**Kick-off: telepresence camera robot**

Our customers have specialists who are needed at several sites at once. They want a telepresence robot: a driven base with a camera on a pole. A specialist steers it from a distant desk through a web browser, sees live video, takes stills and talks with the people there. It joins the site's 802.11b/g network.

We plan a pilot series of 30 a year. Build cost should stay under €2,500 each, and tooling for the whole series under €5,000.

**Use**
- The lens sits between 1.15 and 1.4 m above the floor, to suit people seated and standing.
- The camera looks at least 140° to each side, 25° down and 80° up, with the base at rest.
- It drives at 0.3 m/s or more and turns round in a 550 mm gap between desks.
- Floors are dry, indoors, carpeted or hard. Door sills are 13 mm high with 1:2 bevels, loose edges are 6 mm and square, and ramps are 1:12.
- It runs three hours on a charge, at 14.4 V and 20 W on average.

**Safety and handling**
- It stops by itself before a stair, forwards and in reverse.
- It stops when it touches something from any side, at a push of 25 N at most.
- A loose sensor lead must stop it, not blind it.
- One person lifts it by the pole or the head, so 7 kg is the limit.
- People will grab it. With the base held, 50 N sideways at head height must damage nothing.
- A site technician exchanges the head within 15 minutes with hand tools.

We have a small workshop for machining, sheet work, welding and assembly. Outside suppliers offer moulding, casting, extrusion, forming, printing, gear cutting, circuit boards and coating.

# The design

**What the brief loads**

I size for the 7 kg limit, or 69 N. Set down hard at 3 g on one wheel or caster, that is 206 N. The grab is worse for the pole: 50 N at 1,267 mm gives 62 N m at a base plate whose top lies 20 mm above the floor. The drives must climb 1:12 and the underside must pass a 13 mm sill.

**Turning in 550 mm**

Two driven wheels and one caster would stand on any floor without springs. With a 280 mm track and a 260 mm wheelbase, the pole would have to stand about 84 mm ahead of the axle to be equally safe from tipping on all sides. The body would then sweep 587 mm as it turns, which is too much.

So the wheels sit in the middle, with a caster 130 mm ahead and another behind. The robot turns about its pole, the camera stays in place, and the sweep is about 465 mm with the cover pushed outward.

**Keeping the wheels down on a sill**

When one caster stands on a 13 mm sill, the middle of the base rises by about half of that. Fixed wheels would hang in the air. Each wheel therefore rides on an 80 mm trailing arm under a spring. The spring gives 1.24 N/mm and is pressed from 40 to 20 mm, so 25 N at half the arm's length puts 12 N on the wheel. The drive's own weight brings this to about 17 N.

Separate arms would let the pole lean sideways on its springs. Both arms are pinned to one stainless shaft, so they move together, 6.5 mm up and 17 mm down.

The chassis is 16 mm above the floor, with flush studs and countersunk screws, which leaves 3 mm over the sill. The hubs of the wheel arms hang 15.5 mm above the floor and clear it by 2.5 mm.

**Wheel drives**

On the ramp at 7 kg, the slope takes 5.7 N and a start at 0.6 m/s² takes 4.2 N. That is 9.9 N × 35 mm / 2 = 0.17 N m a wheel. A bought 1:60 gearmotor gives 0.45 N m continuously, and its 95 rpm on a 70 mm wheel is 0.35 m/s.

A wheel fitted straight to the gearmotor would put the 206 N on its small output bearing. Instead, a steel axle runs in two 626 bearings in the milled arm, and the dished wheel brings the tread over them.

**A pole that hides its wires and a motor**

The pole is a 45 × 1.5 mm tube in 6063-T6. A 40 mm tube with the same wall has a bore radius of 18.5 mm, but the ears of the pan motor reach 20.3 mm from the axis. The 45 mm tube gives 21 mm.

In the grab, the section at the cross-bolt holes sees at most 57 N m, or 32 MPa. A factor of three at the hole's edge makes 95 MPa, against a yield of about 170 MPa.

The tube stands 103 mm deep in a slit aluminium socket, which the bolt draws shut. Six M4 screws hold the socket, with about 850 N on the worst one (2M/nr). The upper deck surrounds the socket's foot with 0.2 mm to spare, so after a slight lean both plates share the moment.

**A head that turns without twisting its leads off**

A motor on the pan axis would block the way of the wires. The pan motor stands beside the axis and drives a hollow brass spindle through 19 and 38 teeth. The leads pass through its 8 mm bore and only twist.

The stepper's 17 mN m becomes 34 mN m, or about 30 after friction. Starting a head of at most 0.6 kg and 40 mm radius of gyration to 80°/s in 0.1 s takes about 13 mN m.

Tilt uses the same motor, pinion, gear and shaft, and so saves set-ups at 30 a year. Stops allow 160° each way in pan, and 30° down to 90° up in tilt.

The spindle's two 6801 bearings have centres only 5 mm apart. The grab puts about 700 N on one, against a static rating near 1 kN. At the head's top, 112 mm above them, it puts 50 N × 112 / 5 + 25 N = 1,145 N there, which is too much.

**Covers without moulds**

Moulds for the base cover alone would use up the tooling budget. Thermoforming has cheaper tools but gives no bosses, tabs or sensor shelves. I choose sintered PA12, painted, with 3 mm walls.

Two mirrored halves are joined by a front and a rear strip. The strips carry the infrared pane, main switch, fuse and charge socket. Two acrylic plates stand ahead of the rear controls.

The chassis, deck and battery strap are laser-cut aluminium. Collars are turned from white acetal and need no paint.

**Touch, stairs and table edges**

A separate bumper would need its own guides. The whole cover floats on four rubber mounts instead, over four switches at 45°. A push from ahead trips two of them after 3.1 mm, or 4.2 mm if they are late. At 5 N/mm that is 16 to 21 N.

Stopping from 0.35 m/s would take about 69 mm: 4 to see the edge, 3.5 to react and 61 to brake at 1 m/s². Cliff sensors in the front roll lie 77 mm beyond the trailing caster, which would leave only 8. The controller therefore holds the robot to 0.3 m/s, and the stop takes 4 + 3 + 45 = 52 mm. In reverse the caster may not have swung round, which leaves 49 mm. Speed is then held to 0.2 m/s, and the stop takes 26 mm. Four more sensors watch ahead of and behind the tyres.

A range sensor looks up through the pane for table edges. Every sensor line is pulled up, and high means stop.

**Power and leads**

A 4.5 Ah pack at 14.4 V would last 3.2 hours at 20 W, and miss the three once it had lost 8% of its capacity. A 5 Ah pack of the same size holds 72 Wh, or 3.6 hours. It lies low, behind the socket. A bought single-board computer serves the web page and video. Four leads for power, serial, USB and sound run inside the tube.

**Assembly and exchange**

The drives are built aside and set on the chassis studs. Battery, springs, deck and boards follow, then the tube, and the joined cover goes down over it.

The head, pan unit and its board are tested on the bench, plugged in above the tube and sunk into it. Two cone-point screws hold them. For service, the cover is unscrewed and unplugged, slides up the tube and bares the base, while the head stays on.

**Check against the brief**

- Lens height: met, 1,267 mm when level, and 1,247 to 1,306 mm over the whole tilt.
- View: met, 160° each way, 30° down, 90° up.
- Remote use: the 802.11b/g radio, camera, microphone and loudspeaker are in the model. Browser steering, video, stills and talk need software that isn't shown; it has to be written, and tried on the site's network.
- Speed and turning: 0.3 m/s, as the limit for stairs leaves nothing to spare, to be measured; descents, like reversing, stay at 0.2 m/s and miss the need: the sensors must look further out, or the buyer, still to be asked, must allow it. The sweep is 465 mm by calculation, but with the touch band named below the gap is missed by 1 mm. The band is 43 mm thick and the gap leaves 42 mm a side, so the cover's corners, which set the sweep, must be cut back. The rolls ahead and behind then decide: 209 mm from the pole, 5 of play and 43 of band make 257 of the 275 mm, and the turn is to be tested.
- Sills and edges: the chassis clears 13 mm. Climbing is to be tested, since a 1:2 bevel needs a friction of 0.5 at the tyres, and a square 6 mm edge about 0.7. Square edges above 6 mm want a threshold ramp.
- Ramps: torque met on hard floors, 0.17 of 0.45 N m a wheel; carpet's drag comes on top and has to be measured, on the level too. Braking is to be tested, and so is standing still, as the drives have no brake. Downhill, 0.8 m/s² of slope and 1.0 of braking exceed the 1.7 at which I expect a caster to lift. An accelerometer on the motor board therefore senses the slope, and the controller holds descents to 0.2 m/s and 0.6 m/s² of braking, or 1.4 in all. A stop before a stair then takes 4 + 2 + 33 = 39 mm, within the 49 left in reverse.
- Three hours at 14.4 V and 20 W: met by calculation, 3.6 hours with a new pack, and enough until it has lost 17% of its capacity. A full charge takes 17 hours, the price of a simple timed charger.
- Stairs: to be tested; from 0.3 m/s the stop of 52 mm leaves 25 mm at the caster, and 23 mm at the tyres, whose sensors lie 75 mm ahead.
- Touch: at the cover, 21 N at worst by calculation for a slow push, to be tested on real mounts. Missed at full speed: the robot then carries 0.30 J, and the mounts take only 0.05 J before the cover is solid, so the blow exceeds 25 N. Missed also at the pole and head, which feel nothing; the range sensor only looks for table edges ahead. A soft band round the cover must brake the drives at the first touch, since their rotors would push on if merely cut off, and then, at 7 kg and 0.3 m/s, yield 2 × 0.32 J / 25 N = 26 mm. Foam yields about 60% of its thickness, which makes the band 43 mm thick, to be tested. Contact strips must guard the pole and head; they must close below the 4.6 N that tips the robot, and let the cover pass up the tube. How band and strips are built, held and wired has to be worked out.
- Loose lead: met by the circuit's logic.
- Mass: estimated at 6.6 kg, of which leads, paint and the boards' parts make 0.2. The changes still open have 0.4 kg between them, to be weighed. When the robot is lifted by its head, a lip under the pan bearings catches the spindle's gear; the gear's set screw and the bonded tilt bearings are to be tested.
- Grab: for a pull through the pole's axis, the pole holds by calculation, and so do the bearings at lens height. At the head's top the pan bearings miss, with 1,145 N against 1 kN, and must be set further apart; the base plates and the printed fork are to be tested. Missed for a pull at a cheek or at the barrel's top, which twists a drive that has no clutch; whether its small gears survive is to be tested too. At a cheek, 50 N × 68 mm makes 3.4 N m, a hundred times the drive's torque, so both gears need slip clutches that still bear a lift. The stops then take the pull, 3.4 N m / 29 mm = 117 N on the pan's pin, to be tested. At what torque the clutches slip, and how they fit into the gears, has to be worked out.
- Head exchange: two screws, four plugs and a cable tie, to be timed.
- Cost and tooling: not costed, so both limits stay open until pieces, tools and the changes named here are priced. Printed covers, shared head drives, laser-cut plates and bought motors serve them.

The main weakness is the light, tall layout. A free-standing robot tips at about 65 N × 89 / 1,267 = 4.6 N at the head, or less as its springs give. A wider stance is no cure. Casters moved out by the 10 mm that a stop in reverse down a ramp spares would hold 65 N × 94 / 1,267 = 4.8 N, and even half the gap, 275 mm, would hold only 69 N × 275 / 1,267 = 15 N, so a grab can still fell it. A yellow label at hand height on the pole warns of this. The head also needs padding on its cheeks and fork, as thick as trials of a fall show; the barrel turns within 1 mm of the fork and stays bare. A fall, and a stand on a 10° slope as is usual for office machines, are to be tested. The model below has no soft band, cut-back corners, contact strips, slip clutches, wider-set pan bearings or padding yet, and all of them hold up its release, as does the open question of speed in reverse and downhill.

design.py (build123d, millimetres) builds the pieces and their assembly, and ends with product, the parts list, where each made piece names the folder of its shop programs. Its other words: bodies: what moves as one, the first standing still; joins: how the copies of a body hold; joints: a tree, each at 0 in the pose drawn; stops: copies that meet at the end of a range; couples: gears, screws, belts and cables; followers: pushed along until they touch; rolls: how it runs on the floor; springs: their two ends; cables: drawn only; order: each copy with the way it comes from, and how far; show: about six seconds of the product at work; along: threaded on before the wire is fixed; in_place: wound, tied or threaded where it sits; yearly: how many are made in a year; spec: the ratings, loads, sizes and flows of such a product; drives: what moves each axis; tools: tool points with their payload. Part 1 of 3:

FILE: design.py
"""Telepresence camera pole robot: a two-wheeled base, one tube and a pan-tilt camera head. It faces -y."""
import functools
import math

from build123d import *


UP = (Align.CENTER, Align.CENTER, Align.MIN)
DOWN = (Align.CENTER, Align.CENTER, Align.MAX)
SIDES = (1, -1)
PITCH = {2: 0.4, 3: 0.5, 4: 0.7, 5: 0.8, 6: 1.0, 8: 1.0, 12: 1.0}
CLEAR = {2: 2.4, 3: 3.4, 4: 4.5, 5: 5.5}
PILOT = {2.2: 1.7, 2.5: 2, 2.9: 2.3}  # for thread-forming screws
CLINCH = {3: (4.2, 6.3, 1.5), 4: (5.4, 7.9, 2)}  # self-clinching nuts: hole, body, height
STANDOFF_D, INSERT_D, INSERT_DEPTH = 4.2, 4, 6
COUNTERSINK = {3: 6.8, 4: 9.1}  # ISO 10642 heads lie just under the face
SUNK = {d: mouth / 2 - 1.12 * d for d, mouth in COUNTERSINK.items()}
POINT = math.tan(math.radians(31))  # a drill's point, per mm of radius


def corners(x, y):
    return [(sx * x, sy * y) for sy in (-1, 1) for sx in SIDES]


def polar(r, angle):
    return r * math.cos(math.radians(angle)), r * math.sin(math.radians(angle))


# ---- Base cover
WALL, RIM_Z, RIM_LAND = 3, 24, 2
BODY_R, SHELF_Z, SHELF_EDGE_Z, SHELF_R, SHELF_ROUND = 177, 90, 80, 110, 12
DOME_Z, DOME_TOP_R, DOME_FOOT_R, DOME_FOOT_Z, DOME_ARC, DOME_ROUND = 150, 102, 169, 70, 140, 20
FLANK_X, FLANK_Z, FLANK_ANGLE, FLANK_ROUND = 124, 60, 80, 12
ROLL_R, ROLL_Y, ROLL_Z = 36, 173, 55
BALL_R, BALL_X, BALL_Y = 43, 132, 129
ROLL_ARC = (BALL_X ** 2 + (ROLL_Y - BALL_Y) ** 2) / (2 * (ROLL_Y - BALL_Y))  # through both balls
BALL_BLEND, ROLL_BLEND, DOME_BLEND = 15, 5, 4
SEAM_X, SEAM = 27.5, 1
OPENING_FRONT_Y = -77
MOUNT_X, MOUNT_Y, MOUNT_HOLE = 131, 38, 8.5
MOUNT_D, MOUNT_H, MOUNT_FLOOR = 8, 13, 3  # rubber mounts, 5 N/mm in all sideways: some 15 N on the cover works a bumper switch
FOOT_X, FOOT_Y, FOOT_GAP = 33, 146, 2  # the cover lands on the deck when it is leant on
PLATE_W, PLATE_H, PLATE_T, PLATE_Y = 95, 83, 6, 27
PLATE_TONGUE, PLATE_SCREW_X, PLATE_SCREW_Z = 19, (45, 78), 139
PANE_W, PANE_L, PANE_T, PANE_Y, PANE_Z = 50, 34, 2, -175, 82
TAB_X, TAB_T, TAB_W = 35, 3, 11  # the strips' tabs under the cover halves
TRAY_Z, ROOF_TAB_Z = 77, 137
FRONT_TABS = [(-86, ROOF_TAB_Z), (PANE_Y, TRAY_Z)]
REAR_TABS = [(47, ROOF_TAB_Z), (-PANE_Y, TRAY_Z)]
SWITCH_AT, JACK_AT, FUSE_AT = (0, 64), (-13, 86), (11, 86)  # behind the plates

# ---- Chassis and deck
# The robot crosses a door sill of 13 that is bevelled 1:2, and a square edge of 6. Screws and studs lie flush in the chassis, so that it passes 3 above the sill.
# A square edge of more than 6 is beyond its 70 mm wheels and 40 mm casters, and wants a threshold ramp.
SHEET, CHASSIS_T = 3, 4
CHASSIS_Z, CHASSIS_R, CHASSIS_CHAMFER = 16, 168, 0.4
CHASSIS_TOP = CHASSIS_Z + CHASSIS_T
STUD_D, BLOCK_STUD_L, STRAP_STUD_L = 4, 40, 12  # flush-head clinch studs
SPACER_D, SPACER_L, SPACER_THREAD, SPACER_DRILL = 10, 44, 10, 13
DECK_Z = CHASSIS_TOP + SPACER_L
DECK_TOP = DECK_Z + SHEET
SPACERS = [(s * x, y) for x, y in ((90, -48), (92, 78)) for s in SIDES] + corners(50, 128)
DECK_SIDE = [(40, 152), (90, 116), (140, 66), (140, 30), (125, 30)]
DRIVE_SLOT, ARM_SLOT, WHEEL_SLOT = (44, 130, 27), (104, 130, 53), (104, 153, 39)  # from x, to x, half length
NUT_NOTCH = (12, 16)  # the wheel's nut dips into it at full drop
CASTER_Y, CASTER_D, CASTER_TRAIL, CASTER_HOLES, CASTER_ROOM = 130, 40, 14, 15, 37
CASTER_SCREWS = [(x, s * CASTER_Y + y) for s in (-1, 1) for x, y in corners(CASTER_HOLES, CASTER_HOLES)]
BATTERY, BATTERY_Y, BATTERY_WINDOW = (138, 46, 44), 67.5, (172, 55)
PAD, PAD_SQUEEZE = (120, 36, 3), 1
STRAP_T, STRAP_W, STRAP_FOOT_X, STRAP_STUD_X, STRAP_LIP, STRAP_PLAY = 2, 32, 86, 80.5, (90, 16), 0.5
STRAP_H = BATTERY[2] + PAD[2] - PAD_SQUEEZE
STRAP_STUDS = [(s * STRAP_STUD_X, BATTERY_Y) for s in SIDES]
GROMMETS, GROMMET_HOLE, GROMMET_BORE = [(20, -40), (-20, -40)], 20, 16  # the plugs pass through
# A bumper switch's lever is free at 13.6 from its holes and is held at 11; it trips at 8.8, and the deck's edge stops the cover at 7.6.
# Pushed from ahead, behind or either side, the cover trips two switches after 3.1 (4.2 with late ones), and has 4.5 of room at least.
BUMP_R, BUMP_ANGLES, BUMP_HOLES, BUMP_REACH = 138, (-45, -135, 45, 135), 9.5, 11
# A stop at a cliff takes 52 from the 0.3 m/s that the controller allows: 4 to see the edge, 3 in the 10 ms to answer, and 45 at 1 m/s2, which needs a friction of only 0.25. In reverse it takes 26.
# Four cliff sensors on the chassis lie 75 ahead of and behind the tyres. Four in the bumper rolls lie 77 beyond a trailing caster, and 49 beyond one that has yet to swing round.
CLIFF_R, CLIFF_ANGLES, CLIFF_HOLES, CLIFF_WINDOW = 159, (-28, -152, 28, 152), 20, (8, 11)
CLIFF_BODY, CLIFF_FLANGE = (11, 14, 8), 2.5
ROLL_CLIFF_OUT, ROLL_CLIFF_ANGLE, ROLL_CLIFF_Z = 24, 11, 38  # beyond the roll's middle line, along it, and the shelf's underside
ROLL_CLIFF_SHELF, ROLL_CLIFF_WINDOW = (18, 32, 7), (12, 28)
ROLL_CLIFFS = [Pos(0, end * (ROLL_Y - ROLL_ARC), ROLL_CLIFF_Z) * Rot(0, 0, end * (90 - s * ROLL_CLIFF_ANGLE)) * Pos(ROLL_ARC + ROLL_CLIFF_OUT, 0) for s in SIDES for end in (-1, 1)]  # right, then left
DROP_AT, DROP_HOLES, DROP_BORE, DROP_PLUNGER = (-119, -60), 20, 7, (3, 28)
RANGE_BODY, RANGE_HOLES, RANGE_EAR_T = (13, 29.5, 13.5), 37, 1.5  # GP2Y0A21
RANGE_Z = PANE_Z - 1.5 - RANGE_BODY[2]
STANDOFF_H, BOARD_T = 10, 1.6
BOARD_Z = DECK_Z + STANDOFF_H
BOARD_EDGE = 4  # from a mounting hole to the board's edge
POWER_BOARD, POWER_AT = (130, 48), (0, -90)
MOTOR_BOARD, MOTOR_AT = (68, 94), (68, -11)
SENSOR_BOARD, SENSOR_AT = (88, 40), (0, 117)
COMPUTER, COMPUTER_AT = (72, 100), (-68, -12)  # Pico-ITX
COMPUTER_PORTS = {"5 V": -34, "USB": -19, "audio": -4, "head": 11, "motors": 26}  # along its inner edge
BASE_BOARDS = [(POWER_BOARD, POWER_AT), (MOTOR_BOARD, MOTOR_AT), (SENSOR_BOARD, SENSOR_AT), (COMPUTER, COMPUTER_AT)]
# Sockets on the boards: x, y and turn about the board's middle
POWER_SOCKETS = {"J1": (46, 16, 180), "J2": (18, 16, 0), "J3": (28, -19, 180), "J4": (-8, 16, 180), "J5": (-47, 17, 0), "J6": (-36, 17, 0), "J7": (49, -19, 0)}
MOTOR_SOCKETS = {"J1": (-14, -39, 180), "J2": (-27.5, 10, 90), "J3": (-27.5, -18, 90), "J4": (12, 41, 0), "J5": (12, -41, 0), "J6": (-14, 42.5, 0)}
SENSOR_ROW, SENSOR_PITCH, SENSOR_ROW_Y = 7, 10, 15.5  # a front and a rear row, each from left to right as its sensors lie
SENSOR_SOCKETS = {f"J{SENSOR_ROW * row + k + 1}": (SENSOR_PITCH * (k - SENSOR_ROW // 2), s * SENSOR_ROW_Y, 0) for row, s in enumerate((-1, 1)) for k in range(SENSOR_ROW)} | {"J15": (39.5, 0, 90)}
HEAD_SOCKETS = {"J1": (-7, -10, 0), "J2": (-8, 60, 0), "J3": (8, 60, 0), "J4": (9, -34, 0), "J5": (-9.5, -37, 180), "J6": (-9.5, -50, 0), "J7": (8, -52, 0), "J8": (-7, -60, 0), "J9": (8, -60, 0)}


def board_holes(size):
    return corners(size[0] / 2 - BOARD_EDGE, size[1] / 2 - BOARD_EDGE)


def across(r, angle, spacing):
    """Two holes square to the radius at that angle."""
    (x, y), (dx, dy) = polar(r, angle), polar(spacing / 2, angle + 90)
    return [(x + s * dx, y + s * dy) for s in SIDES]


STANDOFFS = [(at[0] + x, at[1] + y) for size, at in BASE_BOARDS for x, y in board_holes(size)]
BUMP_SCREWS = [p for a in BUMP_ANGLES for p in across(BUMP_R, a, BUMP_HOLES)]
CLIFF_SCREWS = [p for a in CLIFF_ANGLES for p in across(CLIFF_R, a, CLIFF_HOLES)]
DROP_SCREWS = [(DROP_AT[0] + s * DROP_HOLES / 2, DROP_AT[1]) for s in SIDES]
RANGE_SCREWS = [(s * RANGE_HOLES / 2, PANE_Y) for s in SIDES]

# ---- Drive units. Their z runs outward along the axle, from the gearmotor's face.
# Both arms are pinned to one pivot shaft: the wheels stay parallel, and rise and drop together, so that the pole can't lean sideways on the springs.
WHEEL_D, WHEEL_W, TRACK, RIM_D = 70, 20, 280, 62
AXLE_Z, MOTOR_X = WHEEL_D / 2, 107
GEARBOX_D, MOTOR_PILOT, MOTOR_SHAFT, MOTOR_FLAT = 37, 12, 6, 2.5
MOTOR_SCREWS = [polar(15.5, a) for a in (45, 135, 225, 315)]  # face of a 37 mm gearmotor
ARM_T, ARM_HUB_R, ARM_BOSS_D, ARM_H = 19.8, 19.5, 24, 36
ARM_PIVOT, ARM_EYE_R, ARM_BLEND = 80, 9, 10
ARM_PILOT_D, ARM_PILOT_L, ARM_ROOM_D, ARM_ACCESS_D = 12.1, 5, 16, 5
PIVOT_D, PIVOT_BAR, PIVOT_L, PIVOT_JOURNAL, PIVOT_PLAY, PIVOT_PIN = 10, 12, 254, 38, 0.2, (4, 16)
PIVOT_END = [(PIVOT_BAR / 2, -PIVOT_JOURNAL), (PIVOT_D / 2 - 0.01, -PIVOT_JOURNAL), (PIVOT_D / 2 - 0.01, -0.8), (PIVOT_D / 2 - 0.6, 0)]
BUSH_D, BUSH_L, BUSH_FLANGE = 13, 16, (16, 1.5)  # ISO 2795
WHEEL_BEARING = (6, 19, 6)  # 626
ARM_SEAT_D, ARM_SEAT_Z = WHEEL_BEARING[1] - 0.01, ARM_H - 2 * WHEEL_BEARING[2]
AXLE_START, AXLE_HEAD_D, AXLE_HEAD_L, AXLE_BORE_L, AXLE_SCREW_Z = 6, 14, 17, 15, 8
AXLE_FLATS, AXLE_FLATS_Z, AXLE_SEAT_END, AXLE_L = 4.5, 29.5, 36.7, 44
AXLE_OUTSIDE = [(6.5, 0), (7, 0.5), (7, 16.5), (6.5, AXLE_HEAD_L), (4.5, AXLE_HEAD_L), (4.5, 18), (3.003, 18), (3.003, AXLE_SEAT_END - 0.4), (2.6, AXLE_SEAT_END),
                (1.5, AXLE_SEAT_END), (1.5, AXLE_SEAT_END + 1.3), (2, AXLE_SEAT_END + 1.3), (2, AXLE_L - 0.5), (1.5, AXLE_L)]
WHEEL_OUTSIDE = [(RIM_D / 2 + 1.5, -WHEEL_W / 2 - 1.5), (RIM_D / 2 + 1.5, -WHEEL_W / 2), (RIM_D / 2, -WHEEL_W / 2), (RIM_D / 2, WHEEL_W / 2 - 1), (RIM_D / 2 - 1, WHEEL_W / 2)]
NOSE_R, NOSE_Z, DISH_R = 4.75, MOTOR_X + ARM_H - TRACK / 2, RIM_D / 2 - 3
WHEEL_SLOT_SIZE, WHEEL_HOLE, WHEEL_HOLES = (MOTOR_SHAFT + 0.06, AXLE_FLATS + 0.05), 12, [polar(18, 60 * k) for k in range(6)]
BLOCK, BLOCK_STUD, BLOCK_LEAD_IN = (15, 36, 2 * (AXLE_Z - CHASSIS_TOP)), 12, 0.5  # it fits either way up
BLOCK_X = MOTOR_X - PIVOT_PLAY - BUSH_FLANGE[1] - BLOCK[0] / 2
BLOCK_STUDS = [(s * BLOCK_X, -ARM_PIVOT + y) for s in SIDES for y in (-BLOCK_STUD, BLOCK_STUD)]
SPRING_X, SPRING_Y, SPRING_Z = MOTOR_X + ARM_T / 2, -ARM_PIVOT / 2, AXLE_Z + ARM_EYE_R
SPRING_D, SPRING_WIRE, SPRING_COILS, SPRING_FREE, SPRING_L = 11, 1, 8, 40, DECK_Z - SPRING_Z
POST_D, POST_L = 8, 10
BUFFER, BUFFER_X = (10, 3), 113
# The wheels rise 6.5 until the hubs meet the buffers, and drop 17 until the arms lie on the edge of the chassis' slots.
SLOT_EDGE = Vector(ARM_PIVOT - ARM_SLOT[2], AXLE_Z - CHASSIS_TOP)
ARM_RISE = math.degrees(math.asin((DECK_Z - BUFFER[1] - ARM_HUB_R - AXLE_Z) / ARM_PIVOT))
ARM_DROP = math.degrees(math.atan2(SLOT_EDGE.Y, SLOT_EDGE.X) - math.asin(ARM_EYE_R / SLOT_EDGE.length))

# ---- Socket, tube and collars
TUBE_D, TUBE_WALL, TUBE_Z, TUBE_L = 45, 1.5, 50, 1150
SOCKET_H, SOCKET_SEAT, SOCKET_FOOT_R, SOCKET_R, SOCKET_NECK_R, SOCKET_BORE_R = 133, TUBE_Z - CHASSIS_TOP, 29, 27, 25, 22.6
SOCKET_OUTSIDE = [(28.5, 0), (SOCKET_FOOT_R, 0.5), (SOCKET_FOOT_R, 50), (SOCKET_R, 52), (SOCKET_R, 118), (SOCKET_NECK_R, 120), (SOCKET_NECK_R, SOCKET_H - 0.5), (24.5, SOCKET_H)]
SOCKET_INSIDE = [(20, 0), (20, SOCKET_SEAT), (SOCKET_BORE_R, SOCKET_SEAT), (SOCKET_BORE_R, SOCKET_H - 0.8), (23.4, SOCKET_H)]
SOCKET_SCREWS, SOCKET_THREAD, SOCKET_DRILL = [polar(24.5, 60 * k) for k in range(6)], 10, 13
SLIT_W, SLIT_Z, SOCKET_FLAT_Y, SOCKET_FLAT_Z, SOCKET_FLAT_R = 5, 60, 26, 118, 4.5
SOCKET_NOTCH_W, SOCKET_NOTCH_Z = 24, 142  # room for the cover to move sideways
BOLT_Z = 126
LABEL, LABEL_Z = (36, 90, 0.2), 950  # width across the tube, height, thickness
CABLE_Z, CABLE_HOLE, SOCKET_HOLE = 87, 16, 18
LOWER_Z, LOWER_H, LOWER_R, LOWER_BORE_R = 1174, 33, 31, 22.65
LOWER_SEAT = TUBE_Z + TUBE_L - LOWER_Z
LOWER_OUTSIDE = [(LOWER_R - 2, 0), (LOWER_R, 0, 1.5), (LOWER_R, LOWER_H)]
LOWER_INSIDE = [(23.4, 0), (LOWER_BORE_R, 0.75), (LOWER_BORE_R, LOWER_SEAT), (21, LOWER_SEAT), (21, LOWER_H - 0.5), (21.5, LOWER_H)]
RADIAL_Z, RADIAL_ANGLES, RADIAL_HOLE = 1186, (45, 135), 3.5  # cone points seat in holes of the tube
COLLAR_SCREWS, COLLAR_THREAD, COLLAR_DRILL = [polar(26.5, a) for a in (90, 210, 330)], 10, 12
UPPER_Z, UPPER_H, UPPER_R, UPPER_T = 1192, 23, 43.5, 8
UPPER_TOP = UPPER_Z + UPPER_H
HEAD_BEARING = (12, 21, 5)  # 6801
UPPER_OUTSIDE = [(13.2, 0), (13.5, 0.3), (13.5, 1), (20, 1), (20.5, 1.5), (20.5, 8.5), (20.9, 8.9), (20.9, UPPER_H - UPPER_T), (UPPER_R, UPPER_H - UPPER_T, 2), (UPPER_R, UPPER_H, 2), (UPPER_R - 3, UPPER_H)]
# A lip between bearings and gear keeps the head on when the robot is lifted by it.
UPPER_INSIDE = [(9.25, 0), (9.25, 1.1), (7.75, 1.1), (7.75, 2.6), (9.25, 2.6), (9.25, 3), (10.46, 3), (10.46, 12.66), (10.8, 13), (18, 13), (18, UPPER_H - 0.5), (18.5, UPPER_H)]
STOP_R, STOP_PIN, STOP_PIN_DEPTH = 29, (3, 8), 5

# ---- Pan and tilt drives, which share all their pieces
MODULE, GEAR_TEETH, PINION_TEETH, BACKLASH = 0.5, 38, 19, 0.04
# A stepper can shift 0.35 each way on its screws: it is pressed into mesh against a shim of 0.05, and then tightened.
GEAR_DISTANCE = MODULE * (GEAR_TEETH + PINION_TEETH) / 2 + 0.05
GEAR_W, GEAR_L, GEAR_SCREW_Z, GEAR_TIP_R = 5, 12, 7, MODULE * (GEAR_TEETH / 2 + 1)
GEAR_OUTSIDE = [(GEAR_TIP_R, 0), (GEAR_TIP_R, GEAR_W), (8.75, GEAR_W), (8.75, GEAR_L - 2.3), (7.25, GEAR_L - 2.3), (7.25, GEAR_L)]
GEAR_INSIDE = [(6, 0), (6, GEAR_L - 0.3), (6.3, GEAR_L)]
PINION_W, PINION_L, PINION_HUB_R, PINION_TIP_R = 6, 14, 4.1, MODULE * (PINION_TEETH / 2 + 1)
PINION_OUTSIDE = [(PINION_HUB_R - 0.3, 0), (PINION_HUB_R, 0.3), (PINION_HUB_R, PINION_L - PINION_W), (PINION_TIP_R, PINION_L - PINION_W), (PINION_TIP_R, PINION_L)]
SHAFT_L, FLANGE_R, FLANGE_T, SHAFT_FLAT, SHAFT_FLAT_Z = 26, 13, 3, 5.5, 16
SHAFT_OUTSIDE = [(FLANGE_R - 0.3, 0), (FLANGE_R, 0.3), (FLANGE_R, FLANGE_T), (7.25, FLANGE_T), (7.25, FLANGE_T + 1),
                 (6.005, FLANGE_T + 1), (6.005, SHAFT_L - GEAR_L - 0.3), (5.985, SHAFT_L - GEAR_L), (5.985, SHAFT_L - 0.4), (5.6, SHAFT_L)]
SHAFT_INSIDE = [(4.6, 0), (4, 0.6), (4, SHAFT_L - 0.5), (4.5, SHAFT_L)]
FLANGE_SCREWS, FLANGE_WEB = [polar(9.5, a) for a in (0, 120, 240)], 3
STEPPER_D, STEPPER_L, STEPPER_OFFSET, STEPPER_EARS, STEPPER_EAR_T = 24, 19, 7, 15.5, 0.8  # 24BYJ
STEPPER_SHAFT, STEPPER_FLATS, STEPPER_SHOULDER = 5, 3, 4
STEPPER_BACK = STEPPER_SHOULDER + PINION_L - GEAR_W - 0.5  # from the hollow shaft's end to the stepper's face
PAN_FLANGE_Z = UPPER_Z + 17
PAN_STEPPER_Z = PAN_FLANGE_Z - SHAFT_L - STEPPER_BACK
CAGE_Z, CAGE_POSTS = UPPER_Z + 1, [(s * STEPPER_EARS, GEAR_DISTANCE - STEPPER_OFFSET) for s in SIDES]
CAGE_R, CAGE_T, CAGE_SCREWS, CAGE_THREAD, CAGE_DRILL = 20.3, 3, [(s * 17.2, 0) for s in SIDES], 8.5, 10
SPINE_W, SPINE_Y, TIE_Z, TIE_W, TIE_BACK_Y = 12, -15.5, 970, 2.5, -18.4
HEAD_BOARD, HEAD_BOARD_Y, HEAD_BOARD_Z, HEAD_BOARD_HOLES = (32, 130), -12, 1075, [(0, 52), (0, -2), (0, -44)]

# ---- Head. Its origin is where the pan and tilt axes meet.
HEAD_Z, PAN, TILT = 1267, 5, 15
PAN_LIMIT, TILT_DOWN, TILT_UP = 160, -30, 90
EGG_R, EGG_X, EGG_TIP_R, EGG_WALL = 45, 68, 36, 2.5
EGG_ARC = ((EGG_X - EGG_TIP_R) ** 2 + EGG_R ** 2 - EGG_TIP_R ** 2) / (2 * (EGG_R - EGG_TIP_R))  # tangent to the tip
BARREL_X, RING_X, CHEEK_X = 41, 41.5, 48
WINDOW_X, WINDOW_TOP, WINDOW_CHIN, WINDOW_PLAY = 30.5, 40, -40, 0.1  # top and chin are elevations
CHIN_DROP, CHIN_RISE, WINDOW_END = 2.7, 2.2, WINDOW_TOP - 0.3
SLOT_X, SLOT_Z, SLOT_W, SLOT_PITCH = 57, -3, 2.2, 5.5
PIP_X, PIP_ELEVATION, PIP_D, PIP_H = 56, 65, 8, 2.5  # a small dome on each cheek's shoulder
NECK_R, NECK_WAIST, NECK_TOP, MIC_Z = 35, (32.5, -43), (26, -35), -42
NECK_Z = UPPER_TOP + 0.5 - HEAD_Z
YOKE_GAP, YOKE_T, YOKE_SKIN, YOKE_LAND = 1, 9, 2, 1.5
YOKE_ARM = [(0, -50), (24, -50), (56, -15), (56, 13), (29, 13), (29, -8), (12, -26), (0, -26)]  # seen from behind
YOKE_SPAR = [*YOKE_ARM[1:3], (YOKE_ARM[2][0], -4), (40, -4), (40, -18), (13, YOKE_ARM[1][1])]  # from the neck to the lower pad, beside the leads
YOKE_FLOOR_Z, TRENCH_W, LANE = -46.5, 8, 1.6  # the leads run in two lanes, above and below the tilt axis
RING_FLAT_Y, RING_SCREW_Z, RING_SCREW_Y = 30, 8.5, 38.5
SNAP_Z, SNAP_W, SNAP_T, SNAP_BARB, SNAP_X = 21, 10, 2, 0.8, 45
CHEEK_WAY_R = 33  # the yoke's arms let a cheek pass straight out
SPEAKER_D, SPEAKER_T, SPEAKER_X = 20, 4, 51.5  # behind the right cheek's slots, glued in all round its rim
DUCT_X, DUCT_W, DUCT_WALL = SLOT_X - 0.2, 22, 1.6  # it takes in all three slots, and leaves the snap arms free
END_X, END_T, LUG_R, LUG_ANGLES, TILT_STOP_R = 37.5, 3, 27, (24, -115), 18.5
TILT_STOP_D = 5
TILT_FLANGE_X = RING_X + 2.5
TILT_BEARING_X = TILT_FLANGE_X - FLANGE_T - 1 - HEAD_BEARING[2]
TILT_SEAT_D = HEAD_BEARING[1] + 0.05  # room for glue
TILT_STEPPER_X = TILT_FLANGE_X - SHAFT_L - STEPPER_BACK
TILT_EARS = [(GEAR_DISTANCE + STEPPER_OFFSET, s * STEPPER_EARS) for s in SIDES]
MASK_Y, MASK_T, MASK_SCREW_X, MASK_IN = -28, 2, 33.5, -4.6
MASK_DISH_R = 21
CAMERA_Y, CAMERA_W, CAMERA_HOLES, LENS_D, LENS_Y = -18, 32, 14, 14, -39  # M12 lens


# ======== Shared features

def outline(points):
    """A closed outline; a third number rounds that corner."""
    with BuildSketch() as sketch:
        with BuildLine():
            Polyline([p[:2] for p in points], close=True)
        make_face()
        for p in points:
            if len(p) > 2:
                fillet(sketch.vertices().sort_by_distance(p[:2])[0], p[2])
    return sketch.sketch if sketch.face().normal_at().Z > 0 else Sketch([-sketch.face()])


def section(outside, inside=None):
    """Half the section of a turned piece, from its (r, z) lines."""
    inside = inside or [(0, outside[0][1]), (0, outside[-1][1])]
    return Plane.XZ * outline(outside + inside[::-1])


def blind_hole(d, depth):
    """A drilled hole with its point, toward -z."""
    with BuildPart() as hole:
        revolve(section([(d / 2, 0), (d / 2, -depth), (0, -depth - POINT * d / 2)], [(0, 0)]), Axis.Z)
    return hole.part


def tapped_hole(d, thread, drilled):
    """A blind thread at its major diameter, toward -z."""
    with BuildPart() as hole:
        add(blind_hole(d - PITCH[d], drilled))
        Cylinder(d / 2, thread, align=DOWN)
    return hole.part


def toward(origin, way):
    """A place whose z points that way."""
    return Plane(origin, z_dir=way).location


def land(room, face, width):
    """Where a hollow runs out flat through a face, this cuts the feather edge back to a land of that width. The face's z points into the piece."""
    with BuildPart() as cut:
        extrude(room.intersect(Face(face.offset(width))).faces(), 2 * width, dir=-face.z_dir)
    return cut.part


def teeth(count):
    """Involute teeth of 20 degrees; one lies on +x."""
    pitch_r = MODULE * count / 2
    base_r, root_r, tip_r = pitch_r * math.cos(math.radians(20)), pitch_r - 1.25 * MODULE, pitch_r + MODULE

    def half_angle(r):
        involute = [math.tan(a) - a for a in (math.radians(20), math.acos(base_r / max(r, base_r)))]
        return math.degrees((math.pi * MODULE - 2 * BACKLASH) / (4 * pitch_r) + involute[0] - involute[1])

    with BuildSketch() as sketch:
        with BuildLine():
            for k in range(count):
                middle = 360 * k / count
                rise, fall = ([polar(r, middle + s * half_angle(r)) for r in (root_r, pitch_r - MODULE / 2, pitch_r, tip_r)] for s in (-1, 1))
                Spline(rise)
                Line(rise[-1], fall[-1])
                Spline(fall[::-1])
                Line(fall[0], polar(root_r, middle + 360 / count - half_angle(root_r)))
        make_face()
    return sketch.sketch


# ======== Base cover

def dome(inset):
    with BuildPart() as part:
        top, foot = (DOME_TOP_R - inset / 5, DOME_Z - inset), (DOME_FOOT_R - 1.1 * inset, DOME_FOOT_Z - inset)
        with BuildSketch(Plane.YZ) as sketch:
            with BuildLine():
                Polyline(foot, (0, foot[1]), (0, top[1]), top)
                RadiusArc(top, foot, DOME_ARC - inset)
            make_face()
            fillet(sketch.vertices().sort_by_distance(top)[0], DOME_ROUND - inset)
        revolve(axis=Axis.Z)
        with BuildSketch(Plane.XZ):
            with Locations((0, FLANK_Z)):
                Trapezoid(2 * (FLANK_X - inset), DOME_Z, FLANK_ANGLE, align=(Align.CENTER, Align.MIN))
        extrude(amount=BODY_R, both=True, mode=Mode.INTERSECT)
        fillet(part.edges().filter_by(GeomType.BSPLINE), FLANK_ROUND - inset)
    return part.part


def bumper(inset):
    with BuildPart() as part:
        ends = [(s * BALL_X, -BALL_Y, ROLL_Z) for s in (-1, 1)]
        with BuildLine() as path:
            ThreePointArc(ends[0], (0, -ROLL_Y, ROLL_Z), ends[1])
        with BuildSketch(Plane(path.line @ 0, x_dir=(0, 0, -1), z_dir=path.line % 0)):
            Circle(ROLL_R - inset)
        sweep()
        with Locations(ends):
            Sphere(BALL_R - inset)
        if not inset:
            fillet(part.edges(Select.NEW), BALL_BLEND)
    return part.part


@functools.cache
def skin(inset=0):
    """The base's outer body, or the room that lies so far inside it."""
    with BuildPart() as part:
        edge = (BODY_R - inset, SHELF_EDGE_Z - inset, SHELF_ROUND - inset)
        revolve(Plane.YZ * outline([(0, 0), (edge[0], 0), edge, (SHELF_R, SHELF_Z - inset), (0, SHELF_Z - inset)]), Axis.Z)
        add(dome(inset))
        if not inset:
            fillet(part.edges(Select.NEW), DOME_BLEND)
        front = bumper(inset)
        add([front, Rot(0, 0, 180) * front])
        if not inset:
            fillet(part.edges(Select.NEW), ROLL_BLEND)
        split(bisect_by=Plane.XY.offset(RIM_Z - inset))
    return part.part


@functools.cache
def shell():
    with BuildPart() as part:
        add(skin())
        add(skin(WALL), mode=Mode.SUBTRACT)
        add(land(skin(WALL), Plane.XY.offset(RIM_Z), RIM_LAND), mode=Mode.SUBTRACT)  # under the rolls and balls
    return part.part


@functools.cache
def make_right_cover():
    tabs = [(TAB_X, y, z + TAB_T) for y, z in FRONT_TABS + REAR_TABS]
    mounts = [(MOUNT_X, s * MOUNT_Y, DECK_TOP + MOUNT_H) for s in SIDES]
    r, z = BUMP_R + BUMP_REACH, DECK_Z - 1
    pad = outline([(r, z), (r + 3.5, z - 5), (r + 10, z - 5), (r + 10, z + 55), (r, z + 55)])  # its ramp pushes the lever in as the cover goes on
    with BuildPart() as cover:
        # Bosses for strips and mounts, the plate's rib, feet, the bumper switches' pads and the cliff sensors' shelves grow from the wall
        with Locations(tabs):
            Cylinder(4.5, 20, align=UP)
        with Locations(mounts):
            Cylinder(7, 20, align=UP)
        with Locations((sum(PLATE_SCREW_X) / 2, PLATE_Y + PLATE_T, PLATE_SCREW_Z - 6)):
            Box(PLATE_SCREW_X[1] - PLATE_SCREW_X[0] + 12, 8, 20, align=(Align.CENTER, Align.MIN, Align.MIN))
        with Locations([(FOOT_X, s * FOOT_Y, DECK_TOP + FOOT_GAP) for s in SIDES]):
            Cylinder(4, 60, align=UP)
        for a in BUMP_ANGLES[::2]:
            extrude(Rot(0, 0, a) * (Plane.XZ * pad), 8, both=True)
        with Locations(ROLL_CLIFFS[:2]):
            Box(*ROLL_CLIFF_SHELF, align=UP)
        add(skin(WALL / 2), mode=Mode.INTERSECT)
        add(shell())
        split(bisect_by=Plane.YZ.offset(SEAM_X))
        with Locations((0, PLATE_Y - 1.5, DOME_Z - PLATE_TONGUE)):
            Box(PLATE_W + 2, PLATE_T + 1.5, PLATE_H, align=Align.MIN, mode=Mode.SUBTRACT)
        with Locations(tabs):
            Cylinder(INSERT_D / 2, INSERT_DEPTH, align=UP, mode=Mode.SUBTRACT)
        with Locations([toward((x, PLATE_Y + PLATE_T, PLATE_SCREW_Z), (0, 1, 0)) for x in PLATE_SCREW_X]):
            Cylinder(INSERT_D / 2, 8, align=UP, mode=Mode.SUBTRACT)
        with Locations(mounts):
            Cylinder(CLEAR[3] / 2, 20, align=UP, mode=Mode.SUBTRACT)
            with Locations((0, 0, MOUNT_FLOOR)):
                Cylinder(MOUNT_HOLE / 2, 20, align=UP, mode=Mode.SUBTRACT)
        with Locations(ROLL_CLIFFS[:2]):  # a cliff sensor goes in from below, and looks down through the same window
            Box(*ROLL_CLIFF_WINDOW, ROLL_CLIFF_Z, align=DOWN, mode=Mode.SUBTRACT)
            Box(*ROLL_CLIFF_WINDOW, ROLL_CLIFF_Z, align=(Align.MIN, Align.CENTER, Align.MAX), mode=Mode.SUBTRACT)  # its upper edge is level with the shelf
            Box(ROLL_CLIFF_WINDOW[0], CLIFF_BODY[1] + 1, ROLL_CLIFF_SHELF[2], align=UP, mode=Mode.SUBTRACT)
            with Locations(across(0, 0, CLIFF_HOLES)):
                Cylinder(PILOT[2.2] / 2, ROLL_CLIFF_SHELF[2], align=UP, mode=Mode.SUBTRACT)
    return cover.part


def make_left_cover():
    with BuildPart() as cover:
        add(make_right_cover())
        mirror(about=Plane.YZ, mode=Mode.REPLACE)
    return cover.part


def strip(end_y, way, tabs):
    """The centre strip from end_y to the rim, with tabs that reach under both halves."""
    with BuildPart() as part:
        with Locations([(0, y, z) for y, z in tabs]):
            Box(2 * (SEAM_X - SEAM) - 6, TAB_W, 20, align=UP)
        add(skin(WALL / 2), mode=Mode.INTERSECT)
        add(shell())
        with Locations((0, end_y + way * BODY_R / 2, 0)):
            Box(2 * (SEAM_X - SEAM), BODY_R, 2 * DOME_Z, align=UP, mode=Mode.INTERSECT)
        for y, z in tabs:
            with BuildSketch(Plane.XY.offset(z)):
                with Locations((0, y)):
                    SlotCenterToCenter(2 * TAB_X, TAB_W)
                with Locations([(s * TAB_X, y) for s in SIDES]):
                    Circle(CLEAR[3] / 2, mode=Mode.SUBTRACT)
            extrude(amount=TAB_T)
    return part.part


def make_front_strip():
    with BuildPart() as part:
        with Locations((0, PANE_Y, TRAY_Z)):  # the tray under the pane
            Box(2 * (SEAM_X - SEAM), PANE_L + 6, 20, align=UP)
        add(skin(WALL / 2), mode=Mode.INTERSECT)
        add(strip(OPENING_FRONT_Y, -1, FRONT_TABS))
        with Locations((0, PANE_Y, PANE_Z)):
            Box(2 * SEAM_X, PANE_L + 0.6, 30, align=UP, mode=Mode.SUBTRACT)
            Box(RANGE_BODY[1] + 1, RANGE_BODY[0] + 1, 30, mode=Mode.SUBTRACT)
        with Locations(on_top(RANGE_SCREWS, RANGE_Z + RANGE_EAR_T)):  # the range sensor hangs under the tray
            Cylinder(3.1, TRAY_Z + 1 - RANGE_Z - RANGE_EAR_T, align=UP)
            Cylinder(PILOT[2.9] / 2, 9.5, align=UP, mode=Mode.SUBTRACT)
    return part.part


def make_rear_strip():
    with BuildPart() as part:
        add(strip(PLATE_Y + PLATE_T + SEAM, 1, REAR_TABS))
        with BuildSketch(Plane.XY.offset(DOME_Z)):  # panel cut-outs of rocker switch, charge socket and fuse holder
            with Locations(SWITCH_AT):
                Rectangle(19.4, 13.1)
            with Locations(JACK_AT):
                Circle(4.2)
            with Locations(FUSE_AT):
                Circle(6.2)
        extrude(amount=-2 * WALL, mode=Mode.SUBTRACT)
    return part.part


def make_rear_plate():
    """Lies flat; x runs out from the robot's middle and y up from the dome."""
    with BuildPart() as plate:
        x0, x1, x2, low = SEAM / 2, SEAM_X + 1.5, SEAM / 2 + PLATE_W, 1 - PLATE_TONGUE
        with BuildSketch():
            notch = [(x0, 6), (15, 6, 2), (15, 0.5)]  # clears the socket when the cover is bumped
            add(outline(notch + [(x1, 0.5, 1), (x1, low, 2), (x2, low, 2), (x2, PLATE_H, 1), (x0, PLATE_H)]))
            with Locations([(x, PLATE_SCREW_Z - DOME_Z) for x in PLATE_SCREW_X]):
                Circle(2.2, mode=Mode.SUBTRACT)
        extrude(amount=PLATE_T)
    return plate.part


def make_front_pane():
    with BuildPart() as pane:
        with BuildSketch():
            RectangleRounded(PANE_W, PANE_L, 1)
        extrude(amount=PANE_T)
    return pane.part


# ======== Chassis

def chassis_blank():
    """What the laser cuts."""
    with BuildSketch() as sketch:
        Circle(CHASSIS_R)
        with Locations([(0, s * (CASTER_Y + CASTER_ROOM)) for s in SIDES]):
            SlotCenterToCenter(2 * CASTER_ROOM, 2 * CASTER_ROOM, rotation=90, mode=Mode.SUBTRACT)
        for x0, x1, half in (DRIVE_SLOT, ARM_SLOT, WHEEL_SLOT):
            with Locations([(s * (x0 + x1) / 2, 0) for s in SIDES]):
                Rectangle(x1 - x0, 2 * half, mode=Mode.SUBTRACT)
        fillet([v for v in sketch.vertices() if abs(v.Y) > CASTER_Y or DRIVE_SLOT[0] - 1 < abs(v.X) < WHEEL_SLOT[1] + 1 and abs(v.Y) <= ARM_SLOT[2]], 3)
        with Locations([(s * WHEEL_SLOT[1], 0) for s in SIDES]):
            RectangleRounded(*NUT_NOTCH, 3, mode=Mode.SUBTRACT)
        with Locations([Rot(0, 0, a) * Pos(CLIFF_R, 0) for a in CLIFF_ANGLES]):
            RectangleRounded(*CLIFF_WINDOW, 1.5, mode=Mode.SUBTRACT)
    return sketch.sketch


# Holes drilled after cutting: places, diameter, tapped or not
CHASSIS_DRILLED = [(BLOCK_STUDS + STRAP_STUDS, STUD_D, False), (CLIFF_SCREWS, 2, True)]
DECK_DRILLED = [(CASTER_SCREWS, CLINCH[4][0], False), (corners(MOUNT_X, MOUNT_Y), CLINCH[3][0], False), (STANDOFFS, STANDOFF_D, False), (BUMP_SCREWS + DROP_SCREWS, 2, True)]
CHASSIS_SUNK = SPACERS + SOCKET_SCREWS  # countersunk from below


def make_chassis():
    with BuildPart() as chassis:
        extrude(chassis_blank(), CHASSIS_T)
        under, top = chassis.faces().sort_by(Axis.Z)[0], chassis.faces().sort_by(Axis.Z)[-1]
        chamfer(under.edges() + top.outer_wire().edges(), CHASSIS_CHAMFER)  # the edges that a hand meets when the robot is lifted
        for places, d, _ in CHASSIS_DRILLED:
            with Locations(places):
                Hole(d / 2)
        with Locations(from_below(CHASSIS_SUNK, 0)):
            CounterSinkHole(CLEAR[4] / 2, COUNTERSINK[4] / 2, CHASSIS_T, 90)
    return chassis.part


def deck_blank():
    """What the laser cuts."""
    side = [(x, -y) for x, y in DECK_SIDE] + DECK_SIDE[::-1]
    with BuildSketch() as sketch:
        add(outline(side + [(-x, y) for x, y in side[::-1]]))
        fillet(sketch.vertices(), 4)
        Circle(SOCKET_FOOT_R + 0.2, mode=Mode.SUBTRACT)
        with Locations((0, BATTERY_Y)):
            RectangleRounded(*BATTERY_WINDOW, 12, mode=Mode.SUBTRACT)
        for places, d in ((SPACERS + [(s * SPRING_X, SPRING_Y) for s in SIDES], CLEAR[4]), (GROMMETS, GROMMET_HOLE), ([DROP_AT], DROP_BORE)):
            with Locations(places):
                Circle(d / 2, mode=Mode.SUBTRACT)
    return sketch.sketch


def make_deck():
    with BuildPart() as deck:
        extrude(deck_blank(), SHEET)
        for places, d, _ in DECK_DRILLED:
            with Locations(places):
                Hole(d / 2)
    return deck.part


def make_spacer():
    with BuildPart() as spacer:
        Cylinder(SPACER_D / 2, SPACER_L, align=UP)
        chamfer(spacer.edges().filter_by(GeomType.CIRCLE), 0.5)
        with Locations(Pos(0, 0, SPACER_L), Rot(180, 0, 0)):
            add(tapped_hole(4, SPACER_THREAD, SPACER_DRILL), mode=Mode.SUBTRACT)
    return spacer.part


def make_battery_strap():
    t, x, y = STRAP_T, BATTERY[0] / 2 + STRAP_PLAY, BATTERY[1] / 2 + STRAP_PLAY
    top, lip = STRAP_H + t, STRAP_H + t - STRAP_LIP[1]
    with BuildPart() as strap:
        with Locations((0, 0, STRAP_H)):
            Box(2 * (x - t), 2 * (y - t), t, align=UP)
        leg = outline([(x - 2 * t, top), (x + t, top, 2 * t), (x + t, t, t), (STRAP_FOOT_X, t), (STRAP_FOOT_X, 0), (x, 0, 2 * t), (x, STRAP_H, t), (x - 2 * t, STRAP_H)])
        side = outline([(y - 2 * t, top), (y + t, top, 2 * t), (y + t, lip), (y, lip), (y, STRAP_H, t), (y - 2 * t, STRAP_H)])
        for turn in (0, 180):
            extrude(Rot(0, 0, turn) * (Plane.XZ * leg), STRAP_W / 2, both=True)
            extrude(Rot(0, 0, turn) * (Plane.YZ * side), STRAP_LIP[0] / 2, both=True)
        with Locations([(s * STRAP_STUD_X, 0) for s in SIDES]):
            Hole(CLEAR[4] / 2)
    return strap.part


def make_battery_pad():
    with BuildPart() as pad:
        with BuildSketch():
            RectangleRounded(*PAD[:2], 3)
        extrude(amount=PAD[2])
    return pad.part


def board_outline(size, holes):
    with BuildSketch() as sketch:
        RectangleRounded(*size, 2)
        with Locations(holes):
            Circle(1.6, mode=Mode.SUBTRACT)
    return sketch.sketch


def make_power_board():
    with BuildPart() as board:
        extrude(board_outline(POWER_BOARD, board_holes(POWER_BOARD)), BOARD_T)
    return board.part


def make_motor_board():
    with BuildPart() as board:
        extrude(board_outline(MOTOR_BOARD, board_holes(MOTOR_BOARD)), BOARD_T)
    return board.part


def make_sensor_board():
    with BuildPart() as board:
        extrude(board_outline(SENSOR_BOARD, board_holes(SENSOR_BOARD)), BOARD_T)
    return board.part


def make_head_board():
    with BuildPart() as board:
        extrude(board_outline(HEAD_BOARD, HEAD_BOARD_HOLES), BOARD_T)
    return board.part


# ======== Drive units

def arm_outline():
    """The pivot lies toward -x. It is symmetric, so that one arm serves both sides."""
    with BuildSketch() as sketch:
        Circle(ARM_HUB_R)
        with Locations((-ARM_PIVOT / 2, 0)):
            SlotCenterToCenter(ARM_PIVOT, 2 * ARM_EYE_R)
        fillet([v for v in sketch.vertices() if -ARM_HUB_R < v.X < 0], ARM_BLEND)
    return sketch.sketch


def make_wheel_arm():
    with BuildPart() as arm:
        extrude(arm_outline(), ARM_T)
        Cylinder(ARM_BOSS_D / 2, ARM_H, align=UP)
        for d, z in ((ARM_PILOT_D, 0), (ARM_ROOM_D, ARM_PILOT_L), (ARM_SEAT_D, ARM_SEAT_Z)):
            with Locations((0, 0, z)):
                Cylinder(d / 2, ARM_H, align=UP, mode=Mode.SUBTRACT)
        chamfer(arm.edges().group_by(Axis.Z)[-1].sort_by(SortBy.RADIUS)[0], 0.4)
        with Locations(MOTOR_SCREWS):
            Hole(CLEAR[3] / 2)
        with Locations((-ARM_PIVOT, 0)):
            Hole(PIVOT_D / 2)
        with Locations(toward((-ARM_PIVOT, 0, ARM_T / 2), (0, 1, 0))):
            Hole(PIVOT_PIN[0] / 2)
        with Locations(toward((0, 0, AXLE_START + AXLE_SCREW_Z), (0, 1, 0))):  # the key's way to the axle's set screw
            Hole(ARM_ACCESS_D / 2)
        with Locations(toward((SPRING_Y, 0, ARM_T / 2), (0, 1, 0))):
            Hole(2)
    return arm.part


def make_pivot_shaft():
    end = [(r, PIVOT_L / 2 + z) for r, z in PIVOT_END]
    with BuildPart() as shaft:
        revolve(section([(r, -z) for r, z in end[::-1]] + end), Axis.Z)
        with Locations([toward((0, 0, s * SPRING_X), (0, 1, 0)) for s in SIDES]):
            Hole(PIVOT_PIN[0] / 2)
    return shaft.part


def make_axle():
    with BuildPart() as axle:
        revolve(section(AXLE_OUTSIDE), Axis.Z)
        with Locations(Rot(180, 0, 0)):
            add(blind_hole(MOTOR_SHAFT, AXLE_BORE_L), mode=Mode.SUBTRACT)
        with Locations(toward((0, 0, AXLE_SCREW_Z), (0, 1, 0))):
            Cylinder(2, AXLE_HEAD_D, align=UP, mode=Mode.SUBTRACT)
        with Locations([(0, s * (AXLE_FLATS / 2 + 1), AXLE_FLATS_Z) for s in SIDES]):
            Box(10, 2, AXLE_L, align=UP, mode=Mode.SUBTRACT)
    return axle.part


def make_wheel():
    """Dished, so that the tread lies over the bearings; its nose bears on an inner ring, and its slot on the axle's flats."""
    with BuildPart() as wheel:
        revolve(section(WHEEL_OUTSIDE, [(DISH_R, WHEEL_OUTSIDE[0][1]), (DISH_R, NOSE_Z + 1), (NOSE_R, NOSE_Z + 1), (NOSE_R, NOSE_Z), (0, NOSE_Z), (0, WHEEL_W / 2)]), Axis.Z)
        with BuildSketch():
            Rectangle(*WHEEL_SLOT_SIZE)
            with Locations(WHEEL_HOLES):
                Circle(WHEEL_HOLE / 2)
        extrude(amount=WHEEL_W, mode=Mode.SUBTRACT)
    return wheel.part


def make_pivot_block():
    with BuildPart() as block:
        Box(*BLOCK, align=UP)
        with Locations(toward((BLOCK[0] / 2, 0, AXLE_Z - CHASSIS_TOP), (1, 0, 0))):
            CounterSinkHole(BUSH_D / 2, BUSH_D / 2 + BLOCK_LEAD_IN, BLOCK[0], 90)
        with Locations([(0, s * BLOCK_STUD) for s in SIDES]):  # their play lets the shaft line both blocks up
            Hole(CLEAR[4] / 2)
    return block.part


def make_spring():
    with BuildPart() as spring:
        Cylinder(SPRING_D / 2, SPRING_L, align=UP)
        Hole(SPRING_D / 2 - SPRING_WIRE)
    return spring.part


def make_spring_post():
    """Holds the spring's upper end."""
    with BuildPart() as post:
        Cylinder(POST_D / 2, POST_L, align=UP)
        chamfer(post.edges().filter_by(GeomType.CIRCLE).group_by(Axis.Z)[0], 0.5)
        Hole(2)
    return post.part


# ======== Socket, tube and collars

def make_tube_socket():
    with BuildPart() as socket:
        revolve(section(SOCKET_OUTSIDE, SOCKET_INSIDE), Axis.Z)
        with BuildSketch(Plane.YZ):  # two slits let the cross bolt draw it shut; flats for head and nut
            with Locations((0, SLIT_Z - CHASSIS_TOP)):
                RectangleRounded(SLIT_W, SOCKET_H, SLIT_W / 2 - 0.01, align=(Align.CENTER, Align.MIN))
            with Locations((0, SOCKET_NOTCH_Z - CHASSIS_TOP)):
                RectangleRounded(SOCKET_NOTCH_W, SOCKET_H, SOCKET_FLAT_R, align=(Align.CENTER, Align.MIN))
            with Locations([(s * (SOCKET_FLAT_Y + 10), SOCKET_FLAT_Z - CHASSIS_TOP - SOCKET_FLAT_R) for s in SIDES]):
                RectangleRounded(20, SOCKET_H, SOCKET_FLAT_R, align=(Align.CENTER, Align.MIN))
        extrude(amount=SOCKET_FOOT_R, both=True, mode=Mode.SUBTRACT)
        with Locations(toward((0, 0, BOLT_Z - CHASSIS_TOP), (0, -1, 0))):
            Hole(CLEAR[5] / 2)
        with Locations(toward((0, 0, CABLE_Z - CHASSIS_TOP), (0, -1, 0))):
            Cylinder(SOCKET_HOLE / 2, TUBE_D, align=UP, mode=Mode.SUBTRACT)
        with Locations([Pos(p) * Rot(180, 0, 0) for p in SOCKET_SCREWS]):
            add(tapped_hole(4, SOCKET_THREAD, SOCKET_DRILL), mode=Mode.SUBTRACT)
    return socket.part


def make_tube():
    with BuildPart() as tube:
        Cylinder(TUBE_D / 2, TUBE_L, align=UP)
        Hole(TUBE_D / 2 - TUBE_WALL)
        with Locations(toward((0, 0, BOLT_Z - TUBE_Z), (0, -1, 0))):
            Hole(CLEAR[5] / 2)
        with Locations(toward((0, 0, CABLE_Z - TUBE_Z), (0, -1, 0))):
            Cylinder(CABLE_HOLE / 2, TUBE_D, align=UP, mode=Mode.SUBTRACT)
        with Locations([toward((0, 0, RADIAL_Z - TUBE_Z), polar(1, a)) for a in RADIAL_ANGLES]):
            Cylinder(RADIAL_HOLE / 2, TUBE_D, align=UP, mode=Mode.SUBTRACT)
    return tube.part


def make_lower_collar():
    with BuildPart() as collar:
        revolve(section(LOWER_OUTSIDE, LOWER_INSIDE), Axis.Z)
        with Locations([toward((*polar(LOWER_R, a), RADIAL_Z - LOWER_Z), polar(1, a)) for a in RADIAL_ANGLES]):
            Hole(2, 12)
        with Locations([(*p, LOWER_H) for p in COLLAR_SCREWS]):
            add(tapped_hole(3, COLLAR_THREAD, COLLAR_DRILL), mode=Mode.SUBTRACT)
    return collar.part

def make_upper_collar():
    with BuildPart() as collar:
        revolve(section(UPPER_OUTSIDE, UPPER_INSIDE), Axis.Z)
        with Locations([(*p, UPPER_H) for p in COLLAR_SCREWS]):
            CounterSinkHole(CLEAR[3] / 2, COUNTERSINK[3] / 2, UPPER_T, 90)
        with Locations((0, -STOP_R, UPPER_H)):
            add(blind_hole(STOP_PIN[0] - 0.03, STOP_PIN_DEPTH + 1), mode=Mode.SUBTRACT)
        with Locations([Pos(*p, CAGE_Z - UPPER_Z) * Rot(180, 0, 0) for p in CAGE_SCREWS]):
            add(tapped_hole(3, CAGE_THREAD, CAGE_DRILL), mode=Mode.SUBTRACT)
    return collar.part


# ======== Pan and tilt drives

def make_hollow_shaft():
    with BuildPart() as shaft:
        revolve(section(SHAFT_OUTSIDE, SHAFT_INSIDE), Axis.Z)
        with Locations((SHAFT_FLAT, 0, SHAFT_FLAT_Z)):
            Box(2, 10, SHAFT_L, align=(Align.MIN, Align.CENTER, Align.MIN), mode=Mode.SUBTRACT)
        with Locations(FLANGE_SCREWS):
            Hole(1.5)
    return shaft.part


def make_gear():
    with BuildPart() as gear:
        extrude(teeth(GEAR_TEETH), GEAR_L)
        revolve(section([(r + (r == GEAR_TIP_R), z) for r, z in GEAR_OUTSIDE], GEAR_INSIDE), Axis.Z, mode=Mode.INTERSECT)
        with Locations(toward((0, 0, GEAR_SCREW_Z), (1, 0, 0))):
            Cylinder(1.5, GEAR_TIP_R, align=UP, mode=Mode.SUBTRACT)
    return gear.part


def make_pinion():
    with BuildPart() as pinion:
        extrude(teeth(PINION_TEETH), PINION_L)
        revolve(section([(r + (r == PINION_TIP_R), z) for r, z in PINION_OUTSIDE]), Axis.Z, mode=Mode.INTERSECT)
        Box(STEPPER_SHAFT, STEPPER_FLATS - 0.05, PINION_L, align=UP, mode=Mode.SUBTRACT)  # on the stepper's two flats
    return pinion.part


def make_motor_cage():
    """Hangs in the tube's top, with the pan stepper and the head board; the leads are tied to its tail."""
    bosses = [toward((x, HEAD_BOARD_Y, HEAD_BOARD_Z + z - CAGE_Z), (0, 1, 0)) for x, z in HEAD_BOARD_HOLES]
    with BuildPart() as cage:
        with Locations((0, SPINE_Y, 0)):
            Box(SPINE_W, 5, CAGE_Z - TIE_Z + 6, align=(Align.CENTER, Align.MAX, Align.MAX))
        with Locations((0, TIE_BACK_Y, TIE_Z - CAGE_Z)):
            Box(SPINE_W, 5, TIE_W + 0.6, align=(Align.CENTER, Align.MAX, Align.CENTER), mode=Mode.SUBTRACT)
        with Locations(bosses):
            Cylinder(3.3, 6, align=DOWN)
        Cylinder(CAGE_R, CAGE_Z, align=DOWN, mode=Mode.INTERSECT)
        Cylinder(CAGE_R, CAGE_T, align=DOWN)
        with Locations(CAGE_SCREWS):
            Hole(CLEAR[3] / 2)
        with Locations(CAGE_POSTS):
            Cylinder(3, CAGE_Z - PAN_STEPPER_Z, align=DOWN)
            with Locations((0, 0, PAN_STEPPER_Z - CAGE_Z)):
                Cylinder(PILOT[2.5] / 2, 9, align=UP, mode=Mode.SUBTRACT)
        Cylinder(13.7, CAGE_T, align=DOWN, mode=Mode.SUBTRACT)
        with Locations(bosses):
            Cylinder(PILOT[2.9] / 2, 10, align=DOWN, mode=Mode.SUBTRACT)
    return cage.part


# ======== Head

def egg(outer=0, inner=None, x0=-2 * EGG_X, x1=2 * EGG_X, start=-90, arc=360):
    """The head's oval grown by outer, less the one grown by inner, from x0 to x1, and over an arc of elevation (0 ahead, 90 up)."""
    tip, middle = Vector(EGG_X - EGG_TIP_R, 0), Vector(0, EGG_R - EGG_ARC)
    with BuildPart() as part:
        with BuildSketch(Plane((0, 0, 0), x_dir=(1, 0, 0), z_dir=(0, *polar(-1, 90 - start)))):
            for grow, mode in [(outer, Mode.ADD)] + [(inner, Mode.SUBTRACT)] * (inner is not None):
                joint = tip + (tip - middle).normalized() * (EGG_TIP_R + grow)
                with BuildLine():
                    RadiusArc((-EGG_X - grow, 0), (-joint.X, joint.Y), EGG_TIP_R + grow)
                    RadiusArc((-joint.X, joint.Y), joint, EGG_ARC + grow)
                    RadiusArc(joint, (EGG_X + grow, 0), EGG_TIP_R + grow)
                    Line((EGG_X + grow, 0), (-EGG_X - grow, 0))
                make_face(mode=mode)
            with Locations((x0, 0)):
                Rectangle(x1 - x0, 2 * EGG_R, align=Align.MIN, mode=Mode.INTERSECT)
        revolve(axis=Axis((0, 0, 0), (-1, 0, 0)), revolution_arc=arc)
    return part.part


def elevated(r, angle):
    """y and z of a point at that elevation."""
    return polar(r, 180 - angle)


def chin_points(grow):
    """The arc of the window's lower edge, seen square to the sheet."""
    return [(-WINDOW_X - grow, CHIN_RISE - grow), (0, -CHIN_DROP - grow), (WINDOW_X + grow, CHIN_RISE - grow)]


def window_outline(grow):
    """The lens window's chin and sides, drawn out from the tilt axis."""
    left, middle, right = chin_points(grow)
    with BuildPart() as part:
        with BuildSketch(Plane((0, 0, 0), x_dir=(1, 0, 0), z_dir=(0, *elevated(1, WINDOW_CHIN)))):
            with BuildLine():
                ThreePointArc(left, middle, right)
                Polyline(right, (right[0], 2 * EGG_R), (left[0], 2 * EGG_R), left)
            make_face()
        extrude(amount=2 * EGG_R)
    return part.part


def make_lens_window():
    with BuildPart() as window:
        add(egg(0, -EGG_WALL, -BARREL_X, BARREL_X, -60, 60 + WINDOW_END))
        add(window_outline(-WINDOW_PLAY), mode=Mode.INTERSECT)
    return window.part


def make_front_shell():
    seat = -EGG_WALL - 0.1
    lugs = [toward((s * (END_X - 0.1), *elevated(LUG_R, a)), (s, 0, 0)) for s in SIDES for a in LUG_ANGLES]
    bosses = [toward((s * MASK_SCREW_X, MASK_Y, 0), (0, 1, 0)) for s in SIDES]
    with BuildPart() as front:
        for s in SIDES:  # lugs for the end walls' screws and bosses for the mask
            with BuildSketch(Plane.YZ.offset(s * (END_X - 0.1))):
                for a in LUG_ANGLES:
                    SlotCenterPoint(elevated(LUG_R + 8, a), elevated(LUG_R, a), 6.5)
            extrude(amount=-s * 6.5)
        with Locations(bosses):
            Cylinder(3, 15, align=DOWN)
        add(egg(-EGG_WALL / 2), mode=Mode.INTERSECT)
        add(egg(0, -EGG_WALL, -BARREL_X, BARREL_X, WINDOW_TOP - 180, 180))
        add(egg(-2, -4.3, -33, 33, -50, 50 + WINDOW_TOP))  # the window's ledge, which runs on under the rear shell
        add(egg(seat - 0.2, -4.3, -33, 33, WINDOW_TOP, 5))
        add(egg(1, seat, -BARREL_X, BARREL_X, -60, 61 + WINDOW_TOP) & window_outline(0.25), mode=Mode.SUBTRACT)
        add(egg(1, -8, 3 - WINDOW_X, WINDOW_X - 3, -34, 32 + WINDOW_TOP), mode=Mode.SUBTRACT)
        with Locations(lugs + bosses):
            Cylinder(PILOT[2.2] / 2, 5.5, align=DOWN, mode=Mode.SUBTRACT)
    return front.part
